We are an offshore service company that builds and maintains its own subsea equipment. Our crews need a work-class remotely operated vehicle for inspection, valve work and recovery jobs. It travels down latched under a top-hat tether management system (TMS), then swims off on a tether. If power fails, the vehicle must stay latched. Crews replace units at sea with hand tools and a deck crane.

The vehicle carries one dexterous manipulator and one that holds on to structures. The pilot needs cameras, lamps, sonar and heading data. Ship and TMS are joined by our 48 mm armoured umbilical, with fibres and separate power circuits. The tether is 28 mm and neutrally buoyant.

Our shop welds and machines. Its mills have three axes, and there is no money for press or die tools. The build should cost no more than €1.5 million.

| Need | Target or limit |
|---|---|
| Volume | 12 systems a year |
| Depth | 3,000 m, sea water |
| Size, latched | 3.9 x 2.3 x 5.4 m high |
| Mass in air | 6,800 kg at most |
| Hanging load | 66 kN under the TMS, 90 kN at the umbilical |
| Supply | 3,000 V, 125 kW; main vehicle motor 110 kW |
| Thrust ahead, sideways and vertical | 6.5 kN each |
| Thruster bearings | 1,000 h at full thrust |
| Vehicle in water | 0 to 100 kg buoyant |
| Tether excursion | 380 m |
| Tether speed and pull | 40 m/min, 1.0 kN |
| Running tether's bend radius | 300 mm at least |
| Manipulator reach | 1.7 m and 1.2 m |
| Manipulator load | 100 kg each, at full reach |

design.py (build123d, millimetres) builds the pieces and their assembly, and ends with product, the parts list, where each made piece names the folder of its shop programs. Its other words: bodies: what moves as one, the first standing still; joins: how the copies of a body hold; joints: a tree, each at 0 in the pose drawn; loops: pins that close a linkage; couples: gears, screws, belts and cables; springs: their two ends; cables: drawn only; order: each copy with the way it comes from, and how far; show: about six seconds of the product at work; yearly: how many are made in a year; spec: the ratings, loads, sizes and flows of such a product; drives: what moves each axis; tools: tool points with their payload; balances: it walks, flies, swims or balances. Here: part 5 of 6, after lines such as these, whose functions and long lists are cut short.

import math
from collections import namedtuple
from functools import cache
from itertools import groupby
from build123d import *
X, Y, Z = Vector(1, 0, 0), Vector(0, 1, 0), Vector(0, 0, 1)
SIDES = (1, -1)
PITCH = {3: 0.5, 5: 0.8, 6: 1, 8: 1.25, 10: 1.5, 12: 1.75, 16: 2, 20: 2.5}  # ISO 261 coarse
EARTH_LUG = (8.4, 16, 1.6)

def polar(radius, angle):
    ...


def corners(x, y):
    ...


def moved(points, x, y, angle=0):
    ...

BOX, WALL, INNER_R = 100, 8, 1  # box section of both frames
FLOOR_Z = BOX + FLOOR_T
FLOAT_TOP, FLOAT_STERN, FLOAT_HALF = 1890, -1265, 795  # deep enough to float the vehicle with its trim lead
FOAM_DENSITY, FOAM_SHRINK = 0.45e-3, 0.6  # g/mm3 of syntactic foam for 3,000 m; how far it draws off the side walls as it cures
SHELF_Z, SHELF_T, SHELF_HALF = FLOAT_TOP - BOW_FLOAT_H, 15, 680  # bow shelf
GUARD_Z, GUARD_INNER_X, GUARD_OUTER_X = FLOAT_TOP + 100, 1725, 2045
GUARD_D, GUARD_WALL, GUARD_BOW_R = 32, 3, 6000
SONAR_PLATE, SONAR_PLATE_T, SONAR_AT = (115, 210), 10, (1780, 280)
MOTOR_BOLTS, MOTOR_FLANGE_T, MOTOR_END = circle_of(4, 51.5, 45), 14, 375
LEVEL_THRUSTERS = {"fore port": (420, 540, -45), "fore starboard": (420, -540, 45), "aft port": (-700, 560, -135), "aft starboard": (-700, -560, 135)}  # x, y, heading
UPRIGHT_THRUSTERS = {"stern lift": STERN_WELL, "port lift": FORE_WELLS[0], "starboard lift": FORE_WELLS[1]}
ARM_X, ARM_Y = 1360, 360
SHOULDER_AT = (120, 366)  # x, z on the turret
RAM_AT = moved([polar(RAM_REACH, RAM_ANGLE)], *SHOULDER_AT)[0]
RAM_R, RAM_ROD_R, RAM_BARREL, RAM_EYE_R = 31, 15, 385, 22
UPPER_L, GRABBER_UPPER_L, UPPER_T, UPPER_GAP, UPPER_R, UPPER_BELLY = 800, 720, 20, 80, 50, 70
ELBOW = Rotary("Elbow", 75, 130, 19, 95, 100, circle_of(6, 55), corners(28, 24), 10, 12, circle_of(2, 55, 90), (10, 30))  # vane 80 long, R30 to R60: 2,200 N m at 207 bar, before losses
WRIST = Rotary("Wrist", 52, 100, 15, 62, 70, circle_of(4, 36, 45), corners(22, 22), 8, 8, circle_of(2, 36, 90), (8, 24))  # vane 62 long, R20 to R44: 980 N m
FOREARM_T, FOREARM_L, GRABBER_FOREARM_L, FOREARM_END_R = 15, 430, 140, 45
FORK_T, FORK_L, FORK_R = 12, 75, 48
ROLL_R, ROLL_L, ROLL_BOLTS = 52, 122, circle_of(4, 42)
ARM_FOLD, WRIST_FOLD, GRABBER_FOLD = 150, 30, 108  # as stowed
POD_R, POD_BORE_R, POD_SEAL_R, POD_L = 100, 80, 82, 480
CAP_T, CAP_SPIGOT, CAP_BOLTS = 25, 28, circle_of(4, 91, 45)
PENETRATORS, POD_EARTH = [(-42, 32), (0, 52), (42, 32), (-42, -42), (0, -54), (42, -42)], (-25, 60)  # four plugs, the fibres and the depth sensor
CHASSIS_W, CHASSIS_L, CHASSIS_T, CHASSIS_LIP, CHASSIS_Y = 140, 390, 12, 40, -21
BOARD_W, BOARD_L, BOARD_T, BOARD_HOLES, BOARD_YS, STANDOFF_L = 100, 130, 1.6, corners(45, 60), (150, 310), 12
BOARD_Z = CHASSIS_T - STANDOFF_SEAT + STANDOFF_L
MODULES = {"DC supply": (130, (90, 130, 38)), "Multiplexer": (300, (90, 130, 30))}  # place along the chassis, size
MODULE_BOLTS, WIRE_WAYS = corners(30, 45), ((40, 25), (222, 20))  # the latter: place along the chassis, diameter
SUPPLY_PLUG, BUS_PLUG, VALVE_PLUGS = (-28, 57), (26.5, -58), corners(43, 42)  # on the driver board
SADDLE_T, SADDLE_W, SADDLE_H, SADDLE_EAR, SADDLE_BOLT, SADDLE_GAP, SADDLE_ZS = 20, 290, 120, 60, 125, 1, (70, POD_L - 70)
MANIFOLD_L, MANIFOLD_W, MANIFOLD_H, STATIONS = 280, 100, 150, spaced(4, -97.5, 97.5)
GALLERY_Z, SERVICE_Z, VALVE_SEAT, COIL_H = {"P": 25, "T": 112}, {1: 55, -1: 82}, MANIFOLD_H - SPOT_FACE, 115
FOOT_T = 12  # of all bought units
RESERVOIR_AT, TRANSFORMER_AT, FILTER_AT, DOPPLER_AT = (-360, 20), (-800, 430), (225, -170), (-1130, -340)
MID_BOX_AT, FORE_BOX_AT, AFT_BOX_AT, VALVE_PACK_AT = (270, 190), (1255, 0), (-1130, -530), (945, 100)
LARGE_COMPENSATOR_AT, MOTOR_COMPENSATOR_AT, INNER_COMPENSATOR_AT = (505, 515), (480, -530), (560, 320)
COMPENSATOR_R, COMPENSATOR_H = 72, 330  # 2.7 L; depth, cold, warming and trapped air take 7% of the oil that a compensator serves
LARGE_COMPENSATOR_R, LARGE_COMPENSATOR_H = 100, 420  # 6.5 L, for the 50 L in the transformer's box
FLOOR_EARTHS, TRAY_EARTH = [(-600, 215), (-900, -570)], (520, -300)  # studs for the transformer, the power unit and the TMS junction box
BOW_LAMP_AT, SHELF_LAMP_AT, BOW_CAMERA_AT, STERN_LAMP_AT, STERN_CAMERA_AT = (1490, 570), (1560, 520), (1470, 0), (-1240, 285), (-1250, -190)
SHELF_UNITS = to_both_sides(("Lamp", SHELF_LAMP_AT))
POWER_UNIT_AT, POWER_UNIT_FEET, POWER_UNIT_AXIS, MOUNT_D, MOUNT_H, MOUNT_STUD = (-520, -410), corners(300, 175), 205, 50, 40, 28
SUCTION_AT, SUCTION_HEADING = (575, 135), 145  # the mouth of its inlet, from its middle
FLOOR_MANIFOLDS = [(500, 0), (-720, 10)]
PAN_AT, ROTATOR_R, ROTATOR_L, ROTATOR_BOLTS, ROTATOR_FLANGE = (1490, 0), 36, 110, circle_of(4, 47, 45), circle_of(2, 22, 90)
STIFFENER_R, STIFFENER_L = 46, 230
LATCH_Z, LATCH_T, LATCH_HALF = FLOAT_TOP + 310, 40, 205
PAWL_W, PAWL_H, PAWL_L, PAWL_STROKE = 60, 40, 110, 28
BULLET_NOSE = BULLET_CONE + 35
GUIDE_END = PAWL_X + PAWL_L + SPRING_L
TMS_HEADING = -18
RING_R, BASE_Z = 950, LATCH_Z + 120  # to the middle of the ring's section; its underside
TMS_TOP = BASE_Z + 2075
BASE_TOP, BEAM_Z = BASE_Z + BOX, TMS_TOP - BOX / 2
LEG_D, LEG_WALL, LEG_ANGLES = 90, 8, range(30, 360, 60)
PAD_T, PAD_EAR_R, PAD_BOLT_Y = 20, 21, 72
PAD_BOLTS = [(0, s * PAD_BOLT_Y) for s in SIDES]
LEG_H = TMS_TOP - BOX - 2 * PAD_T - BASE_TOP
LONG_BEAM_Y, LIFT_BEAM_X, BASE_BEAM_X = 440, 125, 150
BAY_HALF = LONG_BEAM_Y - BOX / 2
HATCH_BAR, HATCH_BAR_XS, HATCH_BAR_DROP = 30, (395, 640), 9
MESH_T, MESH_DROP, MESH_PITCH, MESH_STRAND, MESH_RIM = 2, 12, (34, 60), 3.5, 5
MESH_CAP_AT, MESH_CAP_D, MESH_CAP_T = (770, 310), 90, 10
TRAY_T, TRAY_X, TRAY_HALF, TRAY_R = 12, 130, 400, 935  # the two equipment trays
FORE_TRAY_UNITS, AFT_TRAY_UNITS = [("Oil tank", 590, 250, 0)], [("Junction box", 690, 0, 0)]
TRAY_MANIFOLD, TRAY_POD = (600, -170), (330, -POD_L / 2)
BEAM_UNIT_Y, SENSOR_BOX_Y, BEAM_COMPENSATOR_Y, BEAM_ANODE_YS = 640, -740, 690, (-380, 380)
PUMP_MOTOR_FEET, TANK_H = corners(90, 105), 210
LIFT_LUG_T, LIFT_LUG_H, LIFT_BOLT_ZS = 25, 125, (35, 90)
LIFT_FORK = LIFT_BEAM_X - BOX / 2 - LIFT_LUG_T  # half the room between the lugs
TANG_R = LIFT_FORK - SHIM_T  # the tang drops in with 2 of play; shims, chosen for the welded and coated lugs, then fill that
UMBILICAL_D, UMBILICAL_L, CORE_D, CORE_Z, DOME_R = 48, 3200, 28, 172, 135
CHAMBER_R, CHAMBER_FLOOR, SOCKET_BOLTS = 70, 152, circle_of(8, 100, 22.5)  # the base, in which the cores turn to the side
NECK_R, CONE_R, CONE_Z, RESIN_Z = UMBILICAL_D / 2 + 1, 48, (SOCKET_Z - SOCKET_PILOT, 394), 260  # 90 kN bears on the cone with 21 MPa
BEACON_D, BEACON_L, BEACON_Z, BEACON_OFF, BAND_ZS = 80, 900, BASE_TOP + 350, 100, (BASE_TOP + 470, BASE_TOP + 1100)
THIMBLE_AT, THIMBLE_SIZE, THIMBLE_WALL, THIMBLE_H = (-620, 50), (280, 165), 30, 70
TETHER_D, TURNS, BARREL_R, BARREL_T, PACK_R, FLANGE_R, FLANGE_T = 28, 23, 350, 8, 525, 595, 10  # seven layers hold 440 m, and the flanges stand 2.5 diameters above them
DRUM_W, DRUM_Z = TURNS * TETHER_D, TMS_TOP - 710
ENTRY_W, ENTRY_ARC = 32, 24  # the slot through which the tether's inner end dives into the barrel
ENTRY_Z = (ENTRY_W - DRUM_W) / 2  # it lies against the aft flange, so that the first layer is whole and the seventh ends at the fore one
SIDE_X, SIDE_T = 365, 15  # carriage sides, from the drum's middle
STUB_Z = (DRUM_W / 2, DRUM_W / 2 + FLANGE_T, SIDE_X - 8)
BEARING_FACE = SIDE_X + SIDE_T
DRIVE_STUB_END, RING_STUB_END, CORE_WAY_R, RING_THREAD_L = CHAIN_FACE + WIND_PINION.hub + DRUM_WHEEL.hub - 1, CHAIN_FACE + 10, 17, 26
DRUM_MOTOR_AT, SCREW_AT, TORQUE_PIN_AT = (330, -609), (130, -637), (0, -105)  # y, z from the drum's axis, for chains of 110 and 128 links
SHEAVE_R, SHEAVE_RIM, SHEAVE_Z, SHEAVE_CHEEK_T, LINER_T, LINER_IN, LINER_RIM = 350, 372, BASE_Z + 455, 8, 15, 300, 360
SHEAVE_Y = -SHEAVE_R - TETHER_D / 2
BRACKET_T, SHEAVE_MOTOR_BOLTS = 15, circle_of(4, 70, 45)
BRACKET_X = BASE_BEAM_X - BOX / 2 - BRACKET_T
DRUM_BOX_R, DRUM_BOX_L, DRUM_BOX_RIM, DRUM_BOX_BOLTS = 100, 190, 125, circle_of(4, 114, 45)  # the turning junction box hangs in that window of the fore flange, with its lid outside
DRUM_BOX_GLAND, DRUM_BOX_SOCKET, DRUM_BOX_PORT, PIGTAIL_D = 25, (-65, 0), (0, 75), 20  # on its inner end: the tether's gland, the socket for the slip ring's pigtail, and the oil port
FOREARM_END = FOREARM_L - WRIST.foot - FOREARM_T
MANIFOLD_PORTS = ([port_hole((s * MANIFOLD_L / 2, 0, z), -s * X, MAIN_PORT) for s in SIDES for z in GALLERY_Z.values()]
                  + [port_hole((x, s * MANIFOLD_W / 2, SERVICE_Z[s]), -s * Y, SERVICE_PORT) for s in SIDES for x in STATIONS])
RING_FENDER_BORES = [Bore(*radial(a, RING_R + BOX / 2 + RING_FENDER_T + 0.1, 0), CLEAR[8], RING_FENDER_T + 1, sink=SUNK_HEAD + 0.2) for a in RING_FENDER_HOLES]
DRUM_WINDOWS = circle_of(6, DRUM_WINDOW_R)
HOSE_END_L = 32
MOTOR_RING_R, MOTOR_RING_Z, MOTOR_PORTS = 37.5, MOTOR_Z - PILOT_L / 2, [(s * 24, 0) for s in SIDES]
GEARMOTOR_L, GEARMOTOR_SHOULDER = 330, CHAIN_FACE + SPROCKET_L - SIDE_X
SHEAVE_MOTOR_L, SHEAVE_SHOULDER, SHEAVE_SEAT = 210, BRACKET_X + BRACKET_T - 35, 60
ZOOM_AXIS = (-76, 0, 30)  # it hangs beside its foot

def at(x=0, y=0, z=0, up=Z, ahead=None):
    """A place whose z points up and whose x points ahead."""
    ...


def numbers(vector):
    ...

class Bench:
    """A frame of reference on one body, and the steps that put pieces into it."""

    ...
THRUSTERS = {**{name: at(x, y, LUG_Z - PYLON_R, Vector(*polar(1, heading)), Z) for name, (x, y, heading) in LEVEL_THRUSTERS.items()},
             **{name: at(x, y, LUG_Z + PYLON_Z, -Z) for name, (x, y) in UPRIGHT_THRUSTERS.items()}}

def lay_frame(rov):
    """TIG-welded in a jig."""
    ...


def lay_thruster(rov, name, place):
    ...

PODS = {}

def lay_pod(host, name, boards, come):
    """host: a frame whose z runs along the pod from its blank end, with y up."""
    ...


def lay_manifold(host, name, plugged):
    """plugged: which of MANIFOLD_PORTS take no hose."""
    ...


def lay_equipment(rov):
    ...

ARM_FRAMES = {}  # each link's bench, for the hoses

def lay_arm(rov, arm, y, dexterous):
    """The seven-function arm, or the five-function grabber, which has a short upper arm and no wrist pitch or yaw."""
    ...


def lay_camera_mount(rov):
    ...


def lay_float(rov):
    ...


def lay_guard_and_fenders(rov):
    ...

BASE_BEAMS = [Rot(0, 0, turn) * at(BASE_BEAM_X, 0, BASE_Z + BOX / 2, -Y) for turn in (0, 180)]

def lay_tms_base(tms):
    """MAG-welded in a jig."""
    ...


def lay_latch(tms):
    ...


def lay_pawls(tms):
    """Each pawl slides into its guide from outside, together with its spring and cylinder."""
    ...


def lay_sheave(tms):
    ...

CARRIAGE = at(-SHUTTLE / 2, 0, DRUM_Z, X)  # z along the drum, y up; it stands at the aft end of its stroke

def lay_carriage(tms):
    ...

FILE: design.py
def lay_tms_deck(tms):
    deck = tms.aside()
    ring = deck.put("Ring", Pos(0, 0, BEAM_Z))
    longs = deck.each("Long beam", [Rot(0, 0, turn) * at(0, LONG_BEAM_Y, BEAM_Z, X) for turn in (0, 180)], weld=[ring])
    shorts = [deck.put("Short beam", Rot(0, 0, turn) * at(0, LONG_BEAM_Y + BOX / 2, BEAM_Z, Y, -X), weld=[ring, beam]) for turn, beam in zip((0, 180), longs)]
    lifts = deck.each("Lift beam", [at(s * LIFT_BEAM_X, -BAY_HALF, BEAM_Z, Y, -X) for s in SIDES], weld=longs)
    for s, beam in zip(SIDES, lifts):
        deck.put("Lift lug", at(s * LIFT_FORK, 0, TMS_TOP, s * X, s * Y), weld=[beam])
    mesh_z = TMS_TOP - MESH_DROP - MESH_T
    bars = deck.each("Hatch bar", [at(x, -BAY_HALF, z - HATCH_BAR / 2, Y) for x, z in zip(HATCH_BAR_XS, (TMS_TOP - HATCH_BAR_DROP, mesh_z))], weld=longs)
    for k, turn in enumerate((0, 180)):
        for place in (Pos(0, 0, mesh_z), at(0, 0, mesh_z + MESH_T, -Z, -X)):
            deck.put("Side mesh", Rot(0, 0, turn) * place, weld=[ring, longs[k], shorts[k]])
    hatch = deck.put("Fore mesh", Pos(0, 0, mesh_z), weld=[ring, *longs, bars[0]])
    deck.put("Mesh cap", Pos(*MESH_CAP_AT, TMS_TOP - MESH_DROP), weld=[hatch])
    mesh = deck.put("Aft mesh", Rot(0, 0, 180) * Pos(0, 0, mesh_z), weld=[ring, *longs, lifts[1]])
    deck.each("Deck pad", [Rot(0, 0, angle) * Pos(RING_R, 0, TMS_TOP - BOX - PAD_T) for angle in LEG_ANGLES], -Z * 100, weld=[ring])
    tms.take(deck, "deck")
    for angle in LEG_ANGLES:
        cap = tms.on(Rot(0, 0, angle) * at(RING_R, 0, BASE_TOP + LEG_H, -Z))
        cap.washed(16, 40, PAD_BOLTS, 0, then=cap.way(X * 300))
    head = tms.aside(Pos(0, 0, TMS_TOP))
    socket = head.put("Termination")
    head.put("Socket resin", come="poured", glue=[socket])
    head.put("Termination base", come=-Z * 60)
    head.on(at(0, 0, LIFT_LUG_H, -Z)).screws(16, 150, SOCKET_BOLTS, 0)
    tms.take(head, "termination")
    tms.each("Lug shim", [at(s * TANG_R, 0, TMS_TOP, s * X, s * Y) for s in SIDES], Y * 250)
    tms.on(at(0, 0, TMS_TOP, X)).screws(20, 180, [(0, z) for z in LIFT_BOLT_ZS], LIFT_FORK + LIFT_LUG_T, 2 * (LIFT_FORK + LIFT_LUG_T))
    tms.put("Thimble", Pos(*THIMBLE_AT, TMS_TOP - MESH_DROP), rests=[mesh])  # it is spliced into the sling, and both are lashed to the deck
    tms.put("Sling", Pos(0, 0, TMS_TOP), "tied", rests=[mesh, *lifts])


def lay_tms(rov):
    tms = rov.aside(Rot(0, 0, TMS_HEADING), "tms")
    legs = lay_tms_base(tms)
    lay_latch(tms)
    lay_sheave(tms)
    fore, aft = tms.on(Pos(0, 0, BASE_TOP + TRAY_T)), tms.on(Rot(0, 0, 180) * Pos(0, 0, BASE_TOP + TRAY_T))
    fore.units(FORE_TRAY_UNITS, 0, 25, Z * 1900)
    tank = fore.on(Pos(*FORE_TRAY_UNITS[0][1:3], TANK_H))
    tank.put("Pump motor")
    tank.screws(10, 30, PUMP_MOTOR_FEET, FOOT_T, then=tank.way(X * 600))
    lay_manifold(fore.on(Pos(*TRAY_MANIFOLD, 0)), "TMS manifold", [3, 8, 9])
    aft.units(AFT_TRAY_UNITS, 0, 25, Z * 1900)
    aft.earth(*TRAY_EARTH)
    lay_pod(aft.on(at(*TRAY_POD, SADDLE_H + SADDLE_GAP / 2, Y, -X)), "TMS pod", 1, Y * 1900)
    for place, unit in zip(BASE_BEAMS, ("Lamp", "Camera")):
        face = tms.on(place * at(BOX / 2, 0, 0, X, -Y))
        face.units([(unit, 0, -BEAM_UNIT_Y, 0)], 0, 22)
        face.each("Anode", [Pos(0, y, 0) * Rot(0, 0, 90) for y in BEAM_ANODE_YS], [Z * 30, X * 100, Z * 900])
        face.screws(8, 40, [(0, y) for y in BEAM_ANODE_YS], 30, then=face.way(X * 160 + Z * 900))
        tms.on(place * at(0, BOX / 2, SENSOR_BOX_Y, Y)).units([("Sensor box", 0, 0, 0)], 0, 22)
        tms.on(place * at(0, BOX / 2, BEAM_COMPENSATOR_Y, Y)).units([("Compensator", 0, 0, 0)], 0, 22)
    lay_carriage(tms)
    lay_tms_deck(tms)
    tms.on(CARRIAGE, "drum").put("Wound tether", come="wound", linked=["Drum barrel-1"])
    mast = tms.on(Pos(0, -RING_R, 0))
    beacon = mast.put("Beacon", Pos(BEACON_OFF, 0, BEACON_Z), -Y * 300)
    mast.each("Beacon strap", [Pos(0, 0, z) for z in BAND_ZS], "wound", tie=[legs[270], beacon])
    for z in (BASE_Z + BOX / 2, BEAM_Z):
        for turn in range(0, 360, 60):
            sector = tms.on(Rot(0, 0, turn) * Pos(0, 0, z))
            sector.put("Ring fender", come=X * 100)
            sector.sunk(30, [bore._replace(at=bore.at + bore.along * 0.1) for bore in RING_FENDER_BORES])
    rov.take(tms, "TMS", Z * 700)
    # In use the TMS hangs still on its umbilical, and the vehicle swims off in any direction on 440 m of tether
    rov.on(Pos(0, 0, LATCH_Z)).joint("dock", "tms", kind="slide", range=[0, 750], comes_out=True, holds_by="load", after={"latch 1": PAWL_STROKE, "latch 2": PAWL_STROKE})
    tms = rov.on(Rot(0, 0, TMS_HEADING), "tms")
    lay_pawls(tms)
    return tms


ROV = Bench()
lay_frame(ROV)
lay_equipment(ROV)
lay_arm(ROV, "arm", ARM_Y, True)
lay_arm(ROV, "grabber", -ARM_Y, False)
ROV.on(at(0, 0, SHELF_Z - SHELF_T, -Z)).units(SHELF_UNITS, 0, 25)
YOKE_LEG, CAMERA_HEAD = lay_camera_mount(ROV)
lay_float(ROV)
lay_guard_and_fenders(ROV)
for thruster, place in THRUSTERS.items():
    lay_thruster(ROV, thruster, place)
TMS = lay_tms(ROV)


# ================================================================ cables and hoses
CABLES = []  # the glands, and the ties that hold them to the frame every 300, are left off
BEND = 3.6  # diameters
HOSE, LEAD, POWER, EARTH, TETHER, ROPE = "#1c1d20 rubber", "#c8551e rubber", "#2b2c30 rubber", "#5f9a2a rubber", "#f2cf1d plastic", "#b8323a fabric"
BOX_LID, STUD_TOP = 120, EARTH_LUG[2] + 8


def laid(bench, radius, turns):
    """Points and directions along straights that are joined by bends of that radius."""
    points = [Vector(p) for p in turns]
    ways = [(b - a).normalized() for a, b in zip(points, points[1:])]
    marks = [(points[0], ways[0])]
    for corner, u, v in zip(points[1:], ways, ways[1:]):
        half = math.radians(u.get_angle(v)) / 2
        reach, bulge = radius * math.tan(half), radius * (1 / math.cos(half) - 1)
        marks += [(corner - u * reach, u), (corner + (v - u).normalized() * bulge, (u + v).normalized()), (corner + v * reach, v)]
    return [[bench.body, numbers(bench.point(*p)), numbers(bench.way(way))] for p, way in [*marks, (points[-1], ways[-1])]]


def cable(d, finish, *runs, bend=BEND):
    """runs: a bench, then corner points on it, and so on. From one bench to the next the cable hangs free."""
    CABLES.append({"d": d, "finish": finish, "through": [mark for bench, points in zip(runs[::2], runs[1::2]) for mark in laid(bench, bend * d, points)]})


def out_of(manifold, port, length):
    """The hose end in a manifold's port, and a point that far in front of it."""
    mouth, way = Vector(manifold) + MANIFOLD_PORTS[port].at, -MANIFOLD_PORTS[port].along
    return [mouth + way * HOSE_END_L, mouth + way * (HOSE_END_L + length)]


def gland(box, x, y, level):
    """Up out of a junction box's lid."""
    return [box + Vector(x, y, BOX_LID), Vector(box.X + x, box.Y + y, level)]


def valve_leads(bench, manifold, box, via=()):
    """From a junction box to the coils of a manifold's cartridges."""
    for k, station in enumerate(STATIONS):
        coil = Vector(manifold) + Vector(station, 0, VALVE_SEAT + COIL_H)
        level = coil.Z + 28 + 8 * k
        cable(6, LEAD, bench, [*gland(box, 20 * k - 30, 0, level), *[(x, y, level) for x, y in via], (coil.X, coil.Y, level), coil])


def pod_plug(bench, pod, k, length):
    """One of a pod's plugs and a point in front of it, as that bench sees them."""
    return [(bench.frame.inverse() * PODS[pod][0].frame * Pos(*PENETRATORS[k], POD_L + CAP_T + 55 + z)).position for z in (0, length)]


def lay_pod_wiring(pod, boards):
    """On the chassis: y runs in from the connector cap; the boards lie above it, supply and multiplexer under it."""
    rack, top = pod.on(Pos(0, 0, POD_L) * at(0, CHASSIS_Y, -CAP_SPIGOT, Y)), BOARD_Z + BOARD_T
    inlet = lambda k, u=0, v=0: [(PENETRATORS[k][0] + u, y, PENETRATORS[k][1] - CHASSIS_Y + v) for y in (20 - CAP_T - CAP_SPIGOT, 15)]
    (near, _), (far, _) = WIRE_WAYS
    supply, multiplexer = ((y - size[1] / 2, y + size[1] / 2) for y, size in MODULES.values())
    socket = lambda x, y, level: [(x, multiplexer[0] + y, level), (x, multiplexer[0] + y, -MODULES["Multiplexer"][1][2])]
    feed, earth, stud = inlet(1)[0], inlet(1, 0, 5)[0], POD_EARTH[1] - CHASSIS_Y
    cable(4, POWER, rack, [feed, (0, near, feed[2]), (0, near, -20), (0, supply[0], -20)])  # 120 V
    cable(2, EARTH, rack, [earth, (0, 24, earth[2]), (POD_EARTH[0], 24, stud), (POD_EARTH[0], STUD_TOP, stud)])
    cable(2, TETHER, rack, [*inlet(4), (0, 55, -44), *socket(0, 25, -44)])  # fibres
    cable(4, LEAD, rack, [(-25, supply[1], -15), (-25, multiplexer[0], -15)])
    cable(4, LEAD, rack, [*inlet(3, 0, 3), (-32, near, -18), (-32, supply[0], -18)])  # 24 V to cameras and valve packs
    for k, v, x in ((3, -3, -22), (5, 0, 22)):  # their signals, and the depth sensor
        cable(3, LEAD, rack, [*inlet(k, 0, v), (x, 55, -45), *socket(x, 25, -45)])
    signals = inlet(2, 0, -5)
    cable(3, LEAD, rack, [*signals, (7, near - 5, signals[0][2]), (7, near - 5, -51), *socket(7, 45, -51)])  # the same for what plug 3 serves
    for n, (y, plug) in enumerate(zip(BOARD_YS[:boards], (2, 0))):
        into = lambda spot, level: [(spot[0], y + spot[1], level), (spot[0], y + spot[1], top)]
        cable(3, POWER, rack, [(-5, supply[1], -22 - 6 * n), (-5, far - 3 + 5 * n, -22 - 6 * n), (-5, far - 3 + 5 * n, top + 18), *into(SUPPLY_PLUG, top + 18)])
        cable(2, LEAD, rack, [(6 - 6 * n, multiplexer[0], -20), (6 - 6 * n, far - 3, -20), (6 - 6 * n, far - 3, top + 16), *into(BUS_PLUG, top + 16)])
        for k, (spot, (u, v)) in enumerate(zip(VALVE_PLUGS, corners(2, 2))):
            cable(3, LEAD, rack, [*inlet(plug, u, v), *into(spot, top + (30, 30, 22, 22)[k] + 16 * n)])

def lay_vehicle_hoses(rov):
    fore, aft = (Vector(*m, FLOOR_Z) for m in FLOOR_MANIFOLDS)
    valves = [(fore, 0, "port lift", 700), (fore, 1, "starboard lift", 650), (fore, 2, "fore port", 550), (fore, 3, "fore starboard", 490),
              (aft, 1, "aft port", 490), (aft, 2, "aft starboard", 610), (aft, 3, "stern lift", 700)]
    for manifold, station, thruster, level in valves:
        for k, (x, y) in enumerate(MOTOR_PORTS):
            mouth, front = [(THRUSTERS[thruster] * Pos(x, y, MOTOR_END + gap)).position for gap in (0, 150 - 60 * k)]
            start, turn = out_of(manifold, 4 + station + 4 * k, 68)
            height = level + 24 * k
            cable(18, HOSE, rov, [start, turn, (turn.X, turn.Y, height), (front.X, front.Y, height), *[front] * (thruster in LEVEL_THRUSTERS), mouth])
    (fx, fy), (rx, ry), (px, py), (vx, vy) = FILTER_AT, RESERVOIR_AT, POWER_UNIT_AT, VALVE_PACK_AT
    axis = FLOOR_Z + MOUNT_H + POWER_UNIT_AXIS
    inlet = Vector(px + SUCTION_AT[0], py + SUCTION_AT[1], axis)
    cable(60, HOSE, rov, [inlet + Vector(*polar(375, SUCTION_HEADING)), inlet])  # suction: 230 L/min at 2 m/s
    cable(28, HOSE, rov, [(px + 630, py + 60, axis + 110), (px + 630, py + 60, 640), (fx, fy, 640), (fx, fy, FLOOR_Z + 360)])  # thruster pump to filter, and on to both manifolds
    cable(28, HOSE, rov, [*out_of(fore, 2, 103), (fx, fy + 53, 200)])
    cable(28, HOSE, rov, [*out_of(aft, 2, 104), (aft.X - 275, fy, 260), (fx - 53, fy, 260)])
    cable(28, HOSE, rov, [out_of(fore, 3, 1)[0], (rx + 134, 0, FLOOR_Z + GALLERY_Z["T"])])  # returns
    cable(28, HOSE, rov, out_of(aft, 1, 54))
    for thruster, place in THRUSTERS.items():  # case drains of 8 bore, which lose 0.3 bar at most, and hold the housings' oil above sea pressure
        port = lambda side, gap: (place * Pos(0, side * (24 + gap), MOTOR_END - 36)).position
        side = min(SIDES, key=lambda s: math.dist(tuple(port(s, 70))[:2], RESERVOIR_AT))
        turn, level = port(side, 70), 870 + 14 * (thruster in UPRIGHT_THRUSTERS)
        lane = [(x, math.copysign(170 + 20 * (thruster in UPRIGHT_THRUSTERS), turn.Y), level) for x in (250 if thruster in LEVEL_THRUSTERS else turn.X, -200) if turn.X > 0]
        u, v = (lane[-1] if lane else tuple(turn))[:2]
        top = moved([polar(32 - 18 * (level > 870), math.degrees(math.atan2(v - ry, u - rx)))], rx, ry)[0]
        cable(12, HOSE, rov, [port(side, 0), turn, (turn.X, turn.Y, level), *lane, (*top, level), (*top, FLOOR_Z + 620)])
    (lx, ly), (ox, oy), (ix, iy), (tx, ty) = LARGE_COMPENSATOR_AT, MOTOR_COMPENSATOR_AT, INNER_COMPENSATOR_AT, TRANSFORMER_AT
    neck = FLOOR_Z + COMPENSATOR_H  # the compensators feed transformer, motor and valve packs, and the small boxes through their oil-filled leads
    cable(8, HOSE, rov, [(lx, ly, FLOOR_Z + LARGE_COMPENSATOR_H), (lx, ly, 575), (lx - 150, ly, 575), (lx - 300, ly, 490), (tx + 255, ly, 490)])
    cable(8, HOSE, rov, [(ox, oy, neck), (ox, oy, 500), (px + 300, py - 210, 500), (px + 300, py - 210, axis), (px + 300, py - 175, axis)])
    for s in SIDES:
        cable(8, HOSE, rov, [(ix, s * iy, neck), (ix, s * iy, 480), (680, s * 240, 480), (vx - 100, s * (vy + 50), 480), (vx - 100, s * (vy + 50), FLOOR_Z + 190)])
    for s, level in zip(SIDES, (600, 560)):  # tool pump to the arms' valve packs, and their returns
        x = px + 840 - 25 * s
        cable(14, HOSE, rov, [(x, py + 40, axis + 95), (x, py + 40, level), (x + 20, s * 30, level), (vx - 160, s * 40, level), (vx - 160, s * 40, FLOOR_Z + 190)])
        cable(14, HOSE, rov, [*out_of(fore, 1, 20), (vx - 195, s * 45, FLOOR_Z + GALLERY_Z["T"])])


def lay_arm_hoses(rov, arm, s):
    """Sleeved bundles of 6 mm hoses, two for each function, and sensor leads: 18 across for one joint, 20 and 24 for a wrist. Each meets a joint on its axis, so that it only twists and bends there."""
    turret, ram, upper, forearm, *wrist, roll = ARM_FRAMES[arm]
    (vx, vy), (sx, sz), (rx, rz), length = VALVE_PACK_AT, SHOULDER_AT, RAM_AT, UPPER_L if wrist else GRABBER_UPPER_L
    cable(18, HOSE, rov, [(vx + 195, s * (vy + 50), 215), (vx + 235, s * (vy + 50), 215), (ARM_X - 46, s * (ARM_Y - 46), 215)])  # azimuth
    feed = lambda y: [(vx + 130 - s * y, s * vy + y, FLOOR_Z + 190), (vx + 130 - s * y, s * vy + y, 800 + s * y), (ARM_X, s * ARM_Y + y, 800 + s * y), (ARM_X, s * ARM_Y + y, 680)]
    down = lambda y, z: [(0, y, 460), (0, y, z)]
    cable(18, HOSE, rov, feed(24), turret, [*down(24, 340), (0, 160, 340), (rx - 60, 160, rz), (rx, 160, rz)], ram, [(70, 125, 150), (115, 0, 300), (RAM_R, 0, 300)])  # shoulder
    cable(18, HOSE, rov, feed(0), turret, [*down(0, 325), (-135, 0, 325), (-135, -140, 290), (sx, -140, 290), (sx, -140, sz)],
          upper, [(240, -85, 70), (400, -20, 120), (length - 80, -20, 120), (length - 80, -20, ELBOW.foot_w / 2)])  # elbow
    face = FOREARM_END + FOREARM_T + 13 if wrist else GRABBER_FOREARM_L + 50
    into = [(130, -115, 125), (face - 100, -115, 125), (face, -15, 125), (face, -15, WRIST.foot_w / 2)] if wrist else [(face - 70, -135, 90), (face, -135, 0), (face, -ROLL_R, 0)]
    cable(24 if wrist else 20, HOSE, rov, feed(-24), turret, [*down(-24, sz), (0, -200, sz), (sx, -200, sz)],
          upper, [(300, -125, 0), (length - 230, -115, 110), (length - 40, -115, 110), (length, -115, 0)], forearm, into)  # to the wrist
    for behind, link, count, side in zip([forearm, *wrist], wrist, (7, 4), (-1, 1)):  # on from one wrist actuator's case to the next, side by side: six hoses and a sensor lead, then four hoses
        case = behind.on(behind.frame.inverse() * link.frame * Rot(0, -WRIST_FOLD * (link is wrist[0]), 0))
        for step in range(0, 7 * count, 7):
            back, lane, reach = 7 - WRIST.foot, 88 + step, FORK_L + FORK_T + 7
            end = [(reach + step, lane, 0), (reach + step, ROLL_R, 0)] if link is wrist[-1] else [(reach, lane, step - 21), (reach, WRIST.foot_w / 2, step - 21)]
            cable(6, HOSE, case, [(back, 21 - step, side * WRIST.foot_w / 2), (back, 21 - step, side * (62 + step)), (back, lane, side * (62 + step)), (back, lane, 0), (0, lane, 0)], link, [(30, lane, 0), *end])


def lay_vehicle_leads(rov):
    (tx, ty), (px, py), (vx, vy), (kx, ky) = TRANSFORMER_AT, POWER_UNIT_AT, VALVE_PACK_AT, LARGE_COMPENSATOR_AT
    mid, fore, aft = (Vector(*box, FLOOR_Z) for box in (MID_BOX_AT, FORE_BOX_AT, AFT_BOX_AT))
    plug = lambda k, length: pod_plug(rov, "vehicle pod", k, length)
    cable(20, POWER, rov, [(tx + 245, ty - 185, 470), (tx + 245, 60, 470), (tx + 245, -200, 565), (tx + 245, py, 565), (px - 150, py, 565)])  # 3 kV to the motor
    (ex, ey), (bx, by), stud = *FLOOR_EARTHS, FLOOR_Z + STUD_TOP
    cable(6, EARTH, rov, [(ex, ty - 185, 190), (ex, ey, 190), (ex, ey, stud)])
    cable(6, EARTH, rov, [(px - 310, by, FLOOR_Z + MOUNT_H + FOOT_T), (px - 310, by, 220), (bx, by, 220), (bx, by, stud)])  # round the rubber mounts
    cable(12, POWER, rov, [*plug(1, 80), (310, ty, 420), (tx + 255, ty, 420)])  # 120 V
    cable(8, TETHER, rov, [*plug(4, 40), (270, ty + 85, 186), (270, ty + 85, 450), (tx + 255, ty + 85, 450)])  # fibres
    cable(12, LEAD, rov, [*plug(0, 50), *gland(mid, 10, 45, 300)[::-1]])
    cable(12, LEAD, rov, [*plug(3, 100), (420, 225, 260), (700, 190, 370), (1000, 25, 370), *gland(fore, -50, 25, 370)[::-1]])
    cable(12, LEAD, rov, [*plug(2, 130), (360, 560, 400), (-480, 640, 560), (-1200, 640, 560), (-1200, -400, 560), *gland(aft, -45, -40, 560)[::-1]])
    cable(12, POWER, rov, [(tx + 255, ty - 90, 400), (340, ty - 90, 400), (440, 215, 400), (700, 190, 400), (1000, 0, 400), *gland(fore, -50, 0, 400)[::-1]])  # 120 V to the lamps
    cable(10, POWER, rov, [(tx - 255, ty - 100, 480), (-1200, ty - 100, 480), (-1200, -400, 480), *gland(aft, -45, -10, 480)[::-1]])
    valve_leads(rov, (*FLOOR_MANIFOLDS[0], FLOOR_Z), mid)
    valve_leads(rov, (*FLOOR_MANIFOLDS[1], FLOOR_Z), aft + Vector(20, 10), [(-1000, -230)])  # its first station is a spare
    cable(6, LEAD, rov, [*gland(mid, -45, 45, 330), (-150, 170, 330), (*moved([polar(135, 36)], *RESERVOIR_AT)[0], 330)])  # oil level
    cable(6, LEAD, rov, [*gland(mid, 45, 45, 340), (kx - 150, ky - 150, 340), (*moved([polar(LARGE_COMPENSATOR_R - 5, 225)], kx, ky)[0], 340)])  # and that of the large compensator
    cable(7, LEAD, rov, [*gland(aft, 0, 45, 380), (*DOPPLER_AT, 380), (*DOPPLER_AT, FLOOR_Z + 220)])
    for x, (ux, uy), tail, z in ((-45, STERN_LAMP_AT, 70, 66), (-25, STERN_CAMERA_AT, 100, 62)):
        level = 345 - x
        cable(7, LEAD, rov, [*gland(aft, x, 45, level), (aft.X + x, uy - 70, level), (ux + tail + 50, uy, level - 60), (ux + tail + 50, uy, FLOOR_Z + z), (ux + tail, uy, FLOOR_Z + z)])

    under, (lx, ly), (sx, sy), (cx, _), (nx, ny) = SHELF_Z - SHELF_T, BOW_LAMP_AT, SHELF_LAMP_AT, PAN_AT, SONAR_AT
    for s in SIDES:
        side = lambda x, y: [(fore.X + x, s * 62.5, 170), (fore.X + x, s * y, 170)]
        cable(8, LEAD, rov, [*gland(fore, -30, s * 50, 345), (vx + 175, s * 50, 345), (vx + 175, s * 50, FLOOR_Z + 190)])
        cable(7, LEAD, rov, [*side(-5, ly), (lx - 70, s * ly, FLOOR_Z + 66)])
        cable(7, LEAD, rov, [*side(-20, 640), (1345, s * 640, 170), (1345, s * 675, 900), (1390, s * 675, under - 66), (1390, s * sy, under - 66), (sx - 70, s * sy, under - 66)])
    cable(7, LEAD, rov, [(fore.X + 65, 0, FLOOR_Z + 62), (BOW_CAMERA_AT[0] - 100, 0, FLOOR_Z + 62)])
    riser, loop = lambda y, top: [*gland(fore, 15, y, 320), (1335, y, 320), (1335, y, top)], under - 165
    cable(7, LEAD, rov, [*riser(12, under - 45), (cx - 34, 12, under - 45)])  # pan
    cable(7, LEAD, rov, [*riser(32, loop), (1400, 130, loop), (cx, 130, loop), (cx, 20, loop)], YOKE_LEG, [(0, 80, 75), (0, 80, 40), (0, ROTATOR_R, 40)])  # tilt, and the camera's lead
    cable(7, LEAD, YOKE_LEG, [(ROTATOR_R, 0, 60), (85, 0, 60), (0, 55, 200), (0, 0, 205)],
          CAMERA_HEAD, [(ZOOM_AXIS[0], -75, 95), (ZOOM_AXIS[0], -130, 95), (ZOOM_AXIS[0], -130, ZOOM_AXIS[2]), (ZOOM_AXIS[0], -85, ZOOM_AXIS[2])])
    cable(7, LEAD, rov, [*riser(52, under - 15), (1400, 170, under - 15), (nx, 170, under - 15), (nx, ny, FLOAT_TOP - 50), (nx, ny, GUARD_Z - GUARD_D / 2 - 25)])  # sonar


def lay_tether(rov, tms):
    """From the drum's outer layer over the drive sheave, and down through the bullet to the vehicle's termination box."""
    on_drum, on_sheave = PACK_R + TETHER_D / 2, SHEAVE_R + TETHER_D / 2
    rise, run = DRUM_Z - SHEAVE_Z, -SHEAVE_Y
    leaves = math.degrees(math.atan2(rise, run) - math.acos((on_drum + on_sheave) / math.hypot(rise, run)))
    arc = lambda y, z, radius, angle, sense: [tms.body, numbers(tms.point(0, *moved([polar(radius, angle)], y, z)[0])), numbers(tms.way((0, *polar(sense, angle + 90))))]
    wraps = [arc(0, DRUM_Z, on_drum - TETHER_D / 2 * (back == 60), 180 + leaves - back, 1) for back in (60, 40, 20, 0)] + [arc(SHEAVE_Y, SHEAVE_Z, on_sheave, a, -1) for a in (leaves, leaves / 2, 0)]
    cable(TETHER_D, TETHER, rov, [(0, 0, FLOAT_TOP + BULLET_NOSE + STIFFENER_L), (0, 0, 450), (0, 290, 450), (TRANSFORMER_AT[0] + 255, 290, 450)])
    CABLES[-1]["through"][:0] = wraps
    drum, floor = tms.on(CARRIAGE, "drum"), STUB_Z[1] - DRUM_BOX_L  # its inner end runs through the grip in the barrel to the drum's box, where its cores and fibres meet those of the slip ring's pigtail
    grip, neck, (socket, port) = DRUM_WINDOWS[0], DRUM_WINDOWS[3], moved([DRUM_BOX_SOCKET, DRUM_BOX_PORT], *DRUM_WINDOWS[0])
    cable(TETHER_D, TETHER, drum, [(*polar(BARREL_R, 180 + ENTRY_ARC / 4), ENTRY_Z), (-215, 275, ENTRY_Z), (*grip, ENTRY_Z), (*grip, floor - DRUM_BOX_GLAND)], bend=7)
    cable(PIGTAIL_D, POWER, drum, [(0, 0, RING_STUB_END + 20), (0, 0, 30), (*socket, 30), (*socket, floor - DRUM_BOX_GLAND)])  # it is plugged in after the rotor is screwed home
    cable(8, HOSE, drum, [(*neck, STUB_Z[1] + FOOT_T - COMPENSATOR_H), (*neck, -25), (*port, -25), (*port, floor)])


def lay_tms_lines(tms):
    deck, base, tray, car = TMS_TOP, BASE_TOP, BASE_TOP + TRAY_T, tms.on(CARRIAGE, "carriage")
    box, (tx, ty), manifold = Vector(-AFT_TRAY_UNITS[0][1], 0, tray), FORE_TRAY_UNITS[0][1:3], Vector(*TRAY_MANIFOLD, tray)
    pump, plug = tray + TANK_H + 170, lambda k, length: pod_plug(tms, "TMS pod", k, length)
    cable(UMBILICAL_D, "#8d9097 steel", tms, [(0, 0, deck + CONE_Z[1]), (0, 0, deck + UMBILICAL_L)])
    cable(CORE_D, POWER, tms, [(0, 0, deck + CONE_Z[1]), (0, 0, deck + CORE_Z), (330, 0, deck + CORE_Z), (300, -330, deck - 150), (0, -860, deck - 190), (0, -860, base + 240), (-600, -560, base + 240), (box.X, -195, base + 240)], bend=3.2)  # the umbilical's cores
    outer = BEARING_FACE + 14  # the feed to the slip ring rises from the middle of the stroke to the carriage's corner, well outside the drum, and is clipped along its side
    cable(24, POWER, tms, [(box.X + 60, -195, base + 160), (box.X + 60, -480, base + 160), (-200, -850, base + 90), (outer, -800, base + 60), (outer, -800, base + 160)],
          car, [(-575, -590, outer), (-575, -390, outer), (-330, -130, outer), (-200, 0, RING_STUB_END + 100), (-70, 0, RING_STUB_END + 100)])
    cable(16, POWER, tms, [(box.X + 60, 195, base + 200), (box.X + 60, 480, base + 200), (tx + 60, 480, base + 200), (tx + 60, 480, pump), (tx + 60, ty + 112, pump)])  # pump motor
    cable(12, POWER, tms, [*plug(1, 60), (-490, -380, base + 240), (-490, -100, base + 240), (box.X + 140, -100, base + 240)])
    cable(8, TETHER, tms, [*plug(4, 40), (-490, -380, base + 79), (-490, -150, base + 79), (box.X + 140, -150, base + 79)])  # fibres
    ex, ey = -TRAY_EARTH[0], -TRAY_EARTH[1]
    cable(6, EARTH, tms, [(box.X + 120, 195, tray + 70), (box.X + 120, ey, tray + 70), (ex, ey, tray + 70), (ex, ey, tray + STUD_TOP)])
    necks = [[(s * BASE_BEAM_X, -s * BEAM_COMPENSATOR_Y, base + COMPENSATOR_H + z) for z in (0, 40)] for s in SIDES]  # each compensator has clean oil of its own
    cable(8, HOSE, tms, [*necks[0], (310, -720, base + 370), (310, -720, base + 110), (outer, -760, base + 110), (outer, -760, base + 160)],
          car, [(-545, -590, outer), (-545, -400, outer), (-305, -145, outer), (-170, 0, RING_STUB_END + 55), (-70, 0, RING_STUB_END + 55)])  # to the slip ring, beside its feed
    cable(8, HOSE, tms, [*necks[1], (-420, BEAM_COMPENSATOR_Y, base + 370), (box.X, 450, base + 150), (box.X, 195, base + 150)])  # to the junction box
    my, mz = DRUM_MOTOR_AT
    cable(8, HOSE, car, [(my, mz, SIDE_X - COMPENSATOR_H), (my, mz, 0), (my - 100, mz, 0), (my - 100, mz, 75 - SIDE_X), (my - 60, mz, 75 - SIDE_X)])  # to the drum's gearbox and brake
    boxes = [Vector(s * BASE_BEAM_X, -s * SENSOR_BOX_Y, BASE_TOP) for s in SIDES]
    cable(10, LEAD, tms, [*plug(3, 130), (-160, -700, base + 170), gland(boxes[1], -10, 30, 0)[0]])
    cable(10, LEAD, tms, [*plug(2, 50), (-420, -400, base + 340), (-420, 240, base + 340), (-300, 515, base + 225), (20, 515, base + 180), *gland(boxes[0], -30, 0, base + 180)[::-1]])
    cable(10, POWER, tms, [(box.X + 110, -195, base + 70), (box.X + 110, -480, base + 70), (-330, boxes[1].Y + 40, base + 90), (boxes[1].X - 65, boxes[1].Y + 40, base + 90)])  # 120 V to the lamp
    for s, junction in zip(SIDES, boxes):  # the latches' end sensors
        x, low = s * (GUIDE_END + 50), LATCH_Z + LATCH_T + PAWL_H / 2
        cable(6, LEAD, tms, [(x, s * 19, low), (x, junction.Y, low), (x, junction.Y, base + 50), (junction.X + s * 65, junction.Y, base + 50)])
    cable(6, LEAD, tms, [(200, SHEAVE_Y - 55, SHEAVE_Z), (200, boxes[1].Y - 30, SHEAVE_Z), *gland(boxes[1], 40, -30, SHEAVE_Z)[::-1]])  # payout counter
    cable(6, LEAD, tms, [*gland(boxes[0], 50, 0, base + 170), (tx - 160, 620, base + 170), (tx - 160, ty + 140, base + 170)])  # oil level
    for s, junction, tail, z in zip(SIDES, boxes[::-1], (70, 100), (66, 62)):  # lamp and camera, looking down
        x, y = s * (BASE_BEAM_X + BOX / 2 + z), -s * BEAM_UNIT_Y
        cable(7, LEAD, tms, [*gland(junction, s * 40, -s * 40, base + 160), (x, y - s * 150, base + 160), (x, y, base + 140), (x, y, BASE_Z + BOX / 2 + tail)])
    for k in range(4):
        coil = manifold + Vector(STATIONS[k], 0, VALVE_SEAT + COIL_H)
        level = coil.Z + 33 + 8 * k
        cable(6, LEAD, tms, [*gland(boxes[0], 12 * k - 10, -45, level), (250, 60, level), (coil.X, coil.Y, level), coil])

    cable(22, HOSE, tms, [(tx - 260, ty, pump - 62), (tx - 305, ty, base + 120), (tx - 205, ty, base + 120)])  # suction
    cable(16, HOSE, tms, [*out_of(manifold, 0, 90), (850, -20, base + 300), (tx - 255, 40, pump), (tx - 255, ty - 62, pump)])
    cable(16, HOSE, tms, [*out_of(manifold, 1, 64), (820, 20, base + 100), (760, ty - 140, base + 100)])
    cable(16, HOSE, tms, [*out_of(manifold, 2, 60), (369, -170, base + 180), (440, 0, base + 180), (440, ty - 140, base + 180)])  # to the relief valve in the tank
    for k, s in enumerate(SIDES):
        low, end = LATCH_Z + LATCH_T + PAWL_H / 2, s * (GUIDE_END + 95)
        down = [*out_of(manifold, 4 + k, 40 + 25 * k), (370 - 50 * k, -40 + 25 * k, tray + SERVICE_Z[1]), (370 - 50 * k, -110 - 100 * k, base - 125)]
        cable(10, HOSE, tms, down + [(s * 450, -110 - 100 * k, base - 125), (s * 450, 0, low), (end, 0, low)])  # latch
        port = (BRACKET_X + BRACKET_T + SHEAVE_MOTOR_L, SHEAVE_Y - s * 24, SHEAVE_Z)
        start, turn = out_of(manifold, 10 - 4 * k, 55)
        cable(14, HOSE, tms, [start, turn, (turn.X, turn.Y, SHEAVE_Z + 60 * k), (430, port[1], SHEAVE_Z), port])  # drive sheave
        start, turn = out_of(manifold, 7 + 4 * k, 90)
        motor = -SIDE_X + GEARMOTOR_L - 47 - 90 * k
        cable(14, HOSE, tms, [start, turn, (turn.X, turn.Y, base + 250 + 20 * k), (810, 60, base + 250 + 20 * k), (760, 400, base + 250 + 20 * k), (300, 600 - 30 * k, base + 235 + 20 * k), (motor, 600 - 30 * k, base + 235 + 20 * k), (motor, 600 - 30 * k, base + 380)],
              car, [(my + 200, mz - 60, motor), (my + 140, mz, motor), (my + 63 - 3 * k, mz, motor)])  # drum
    end = GEARMOTOR_L - SIDE_X - 12  # the two motors' case drains
    cable(10, HOSE, tms, [(tx - 100, ty + 140, base + 130), (tx - 100, 540, base + 130), (end, 540, base + 130), (end, 540, base + 380)], car, [(my + 160, mz - 60, end), (my + 120, mz, end), (my + 60, mz, end)])
    cable(10, HOSE, tms, [(280, SHEAVE_Y + 58, SHEAVE_Z), (280, -200, SHEAVE_Z), (280, -100, base + 180), (280, ty - 90, base + 180), (tx - 205, ty - 90, base + 180)])

    flat = lambda z, points: [(x, y, z) for x, y in points]
    cable(14, ROPE, tms, [(-400, -122, deck + 25), *flat(deck + 8, [(-390, -240), (-403, -345), (-382, -491), (-385, -634), (-315, -781), (-196, -852)])])  # tag line
    cable(12, "#6b2232 fabric", tms, flat(deck + 8, [(-680, 115), (-682, 250), (-620, 285), (-561, 232), (-540, 125)]))  # the thimble's lifting loop
    cable(10, ROPE, tms, flat(deck - MESH_DROP + 5, [(535, 19), (660, -10), (770, -56), (836, -104)]))
    cable(16, "#d9c9a0 fabric", tms, [(-325, 120, deck + 40), *flat(deck + 9, [(-253, 275), (-186, 390), (-122, 475), (-64, 481)])])  # lashing


for pod in PODS.values():
    lay_pod_wiring(*pod)
lay_vehicle_hoses(ROV)
lay_arm_hoses(ROV, "arm", 1)
lay_arm_hoses(ROV, "grabber", -1)
lay_vehicle_leads(ROV)
cable(12, "#b9bcc0 fabric", ROV, [(x, y, GUARD_Z + 18) for x, y in ((1740, -645), (1690, -600), (1740, -530), (1825, -555), (1835, -625), (1790, -655))])  # rope eye for a steadying line
lay_tether(ROV, TMS)
lay_tms_lines(TMS)


# ================================================================ what each piece is
ALUMINIUM, STEEL, STAINLESS = "aluminium 6061-T6", "structural steel S355", "stainless steel 316"
YELLOW, BLACK, GRAPHITE, BARE = "#d6c419 paint", "#17181a paint", "#3d4044 paint", "aluminium"
MADE = {  # (material, finish): pieces
    (ALUMINIUM, BARE): ["Bottom rail", "Top rail", "Crush sleeve", "Cross member", "Stern member", "Post", "Floor", "Float deck", "Column tube", "Column head", "Thruster lug", "Bow cheek", "Bow shelf",
                        "Fore thruster beam", "Aft thruster beam", "Flasher mast", "Mast cap", "Stern eye",
                        "Guard side", "Inner guard tube", "Outer guard tube", "Guard rung", "Lamp bar", "Sonar plate", "Bearing spacer", "Sheave cheek", "Manifold", "Chassis", "Pod seat", "Pod clamp"],
    (ALUMINIUM, BLACK): ["Nozzle", "Thruster housing", "Strut", "Pylon", "Pod tube", "Blank cap", "Connector cap"],
    (ALUMINIUM, GRAPHITE): ["Turret base", "Turret cheek", "Upper arm side", "Grabber arm side", "Upper arm web", "Elbow plate", "Forearm side", "Grabber fork side", "Forearm web", "Forearm plate", "Wrist fork side", "Wrist plate"],
    ("aluminium A356", GRAPHITE): ["Propeller"],
    (STAINLESS, "stainless steel"): ["Bullet", "Propeller shaft", "Wear sleeve", "Palm", "Finger", "Camera yoke", "Latch plate", "Funnel", "Pawl",
                                     "Drive stub", "Slip ring stub", "Shuttle rail", "Torque pin", "Sheave hub", "Roller pin", "Roller arm pin", "Elbow shim", "Wrist shim", "Lug shim", "Wind spacer",
                                     "Turret pin", "Ram pin", "Finger pin"],
    (STAINLESS, "#737a86 paint"): ["Termination", "Termination base"],
    ("stainless steel 304", "stainless steel"): ["Pawl spring", "Pinch spring"],
    ("phosphor bronze", "bronze"): ["Pivot bush", "Finger bush", "Knob shoe", "Pawl guide"],
    (STEEL, YELLOW): ["Ring", "Base beam", "Long beam", "Short beam", "Lift beam", "Lift lug", "Hatch bar", "Side mesh", "Fore mesh", "Aft mesh", "Leg", "Leg cap", "Deck pad", "Latch hanger", "Docking stub", "Docking ring",
                      "Docking rib", "Leg gusset", "Mesh cap", "Fore tray", "Aft tray", "Rail shelf", "Sheave bracket", "Spring seat", "Fairlead bracket", "Roller arm", "Follower post", "Drum barrel", "Drum flange", "Tether anchor", "Carriage side", "Guide tube"],
    ("HDPE", "#d9c71e plastic"): ["Lower stern float", "Stern float", "Fore float", "Bow float", "Landing ring"],
    ("HDPE", "#1a1c22 plastic"): ["Side fender", "Rub rail", "Stern fender"],
    ("rubber EPDM", "black rubber"): ["Ring fender"],
    ("acetal (POM)", "black plastic"): ["Guide bush", "Chain tensioner", "Fairlead roller"],
    ("TPU", "#c8641e plastic"): ["Sheave liner"],
    ("FR4", "green"): ["Driver board"],
}


def threads(bores):
    return [{"male": False, "d": b.d, "pitch": b.pitch, "from": numbers(b.at), "to": numbers(b.at + b.along * b.depth)} for b in bores if b.pitch]


def stud(d, z0, z1, pitch=None):
    return [{"male": True, "d": d, "pitch": pitch or PITCH[d], "from": [0, 0, z0], "to": [0, 0, z1]}]


def bought(name, kg, finish="stainless steel", material=STAINLESS, **more):
    return {"bought": name, "grams": round(kg * 1000), "finish": finish, "material": material, **more}


def pair(name, finish, fixed, moving):
    """The two parts of a bought unit, each as (piece, kg, threads)."""
    return {piece: bought(name, kg, look, threads=cut) for (piece, kg, cut), look in ((fixed, finish), (moving, "stainless steel"))}


def foam(cast):
    return bought("syntactic foam resin with glass spheres, 450 kg/m3, 3000 m, poured", cast.volume * FOAM_DENSITY / 1000, "white plastic", "resin")
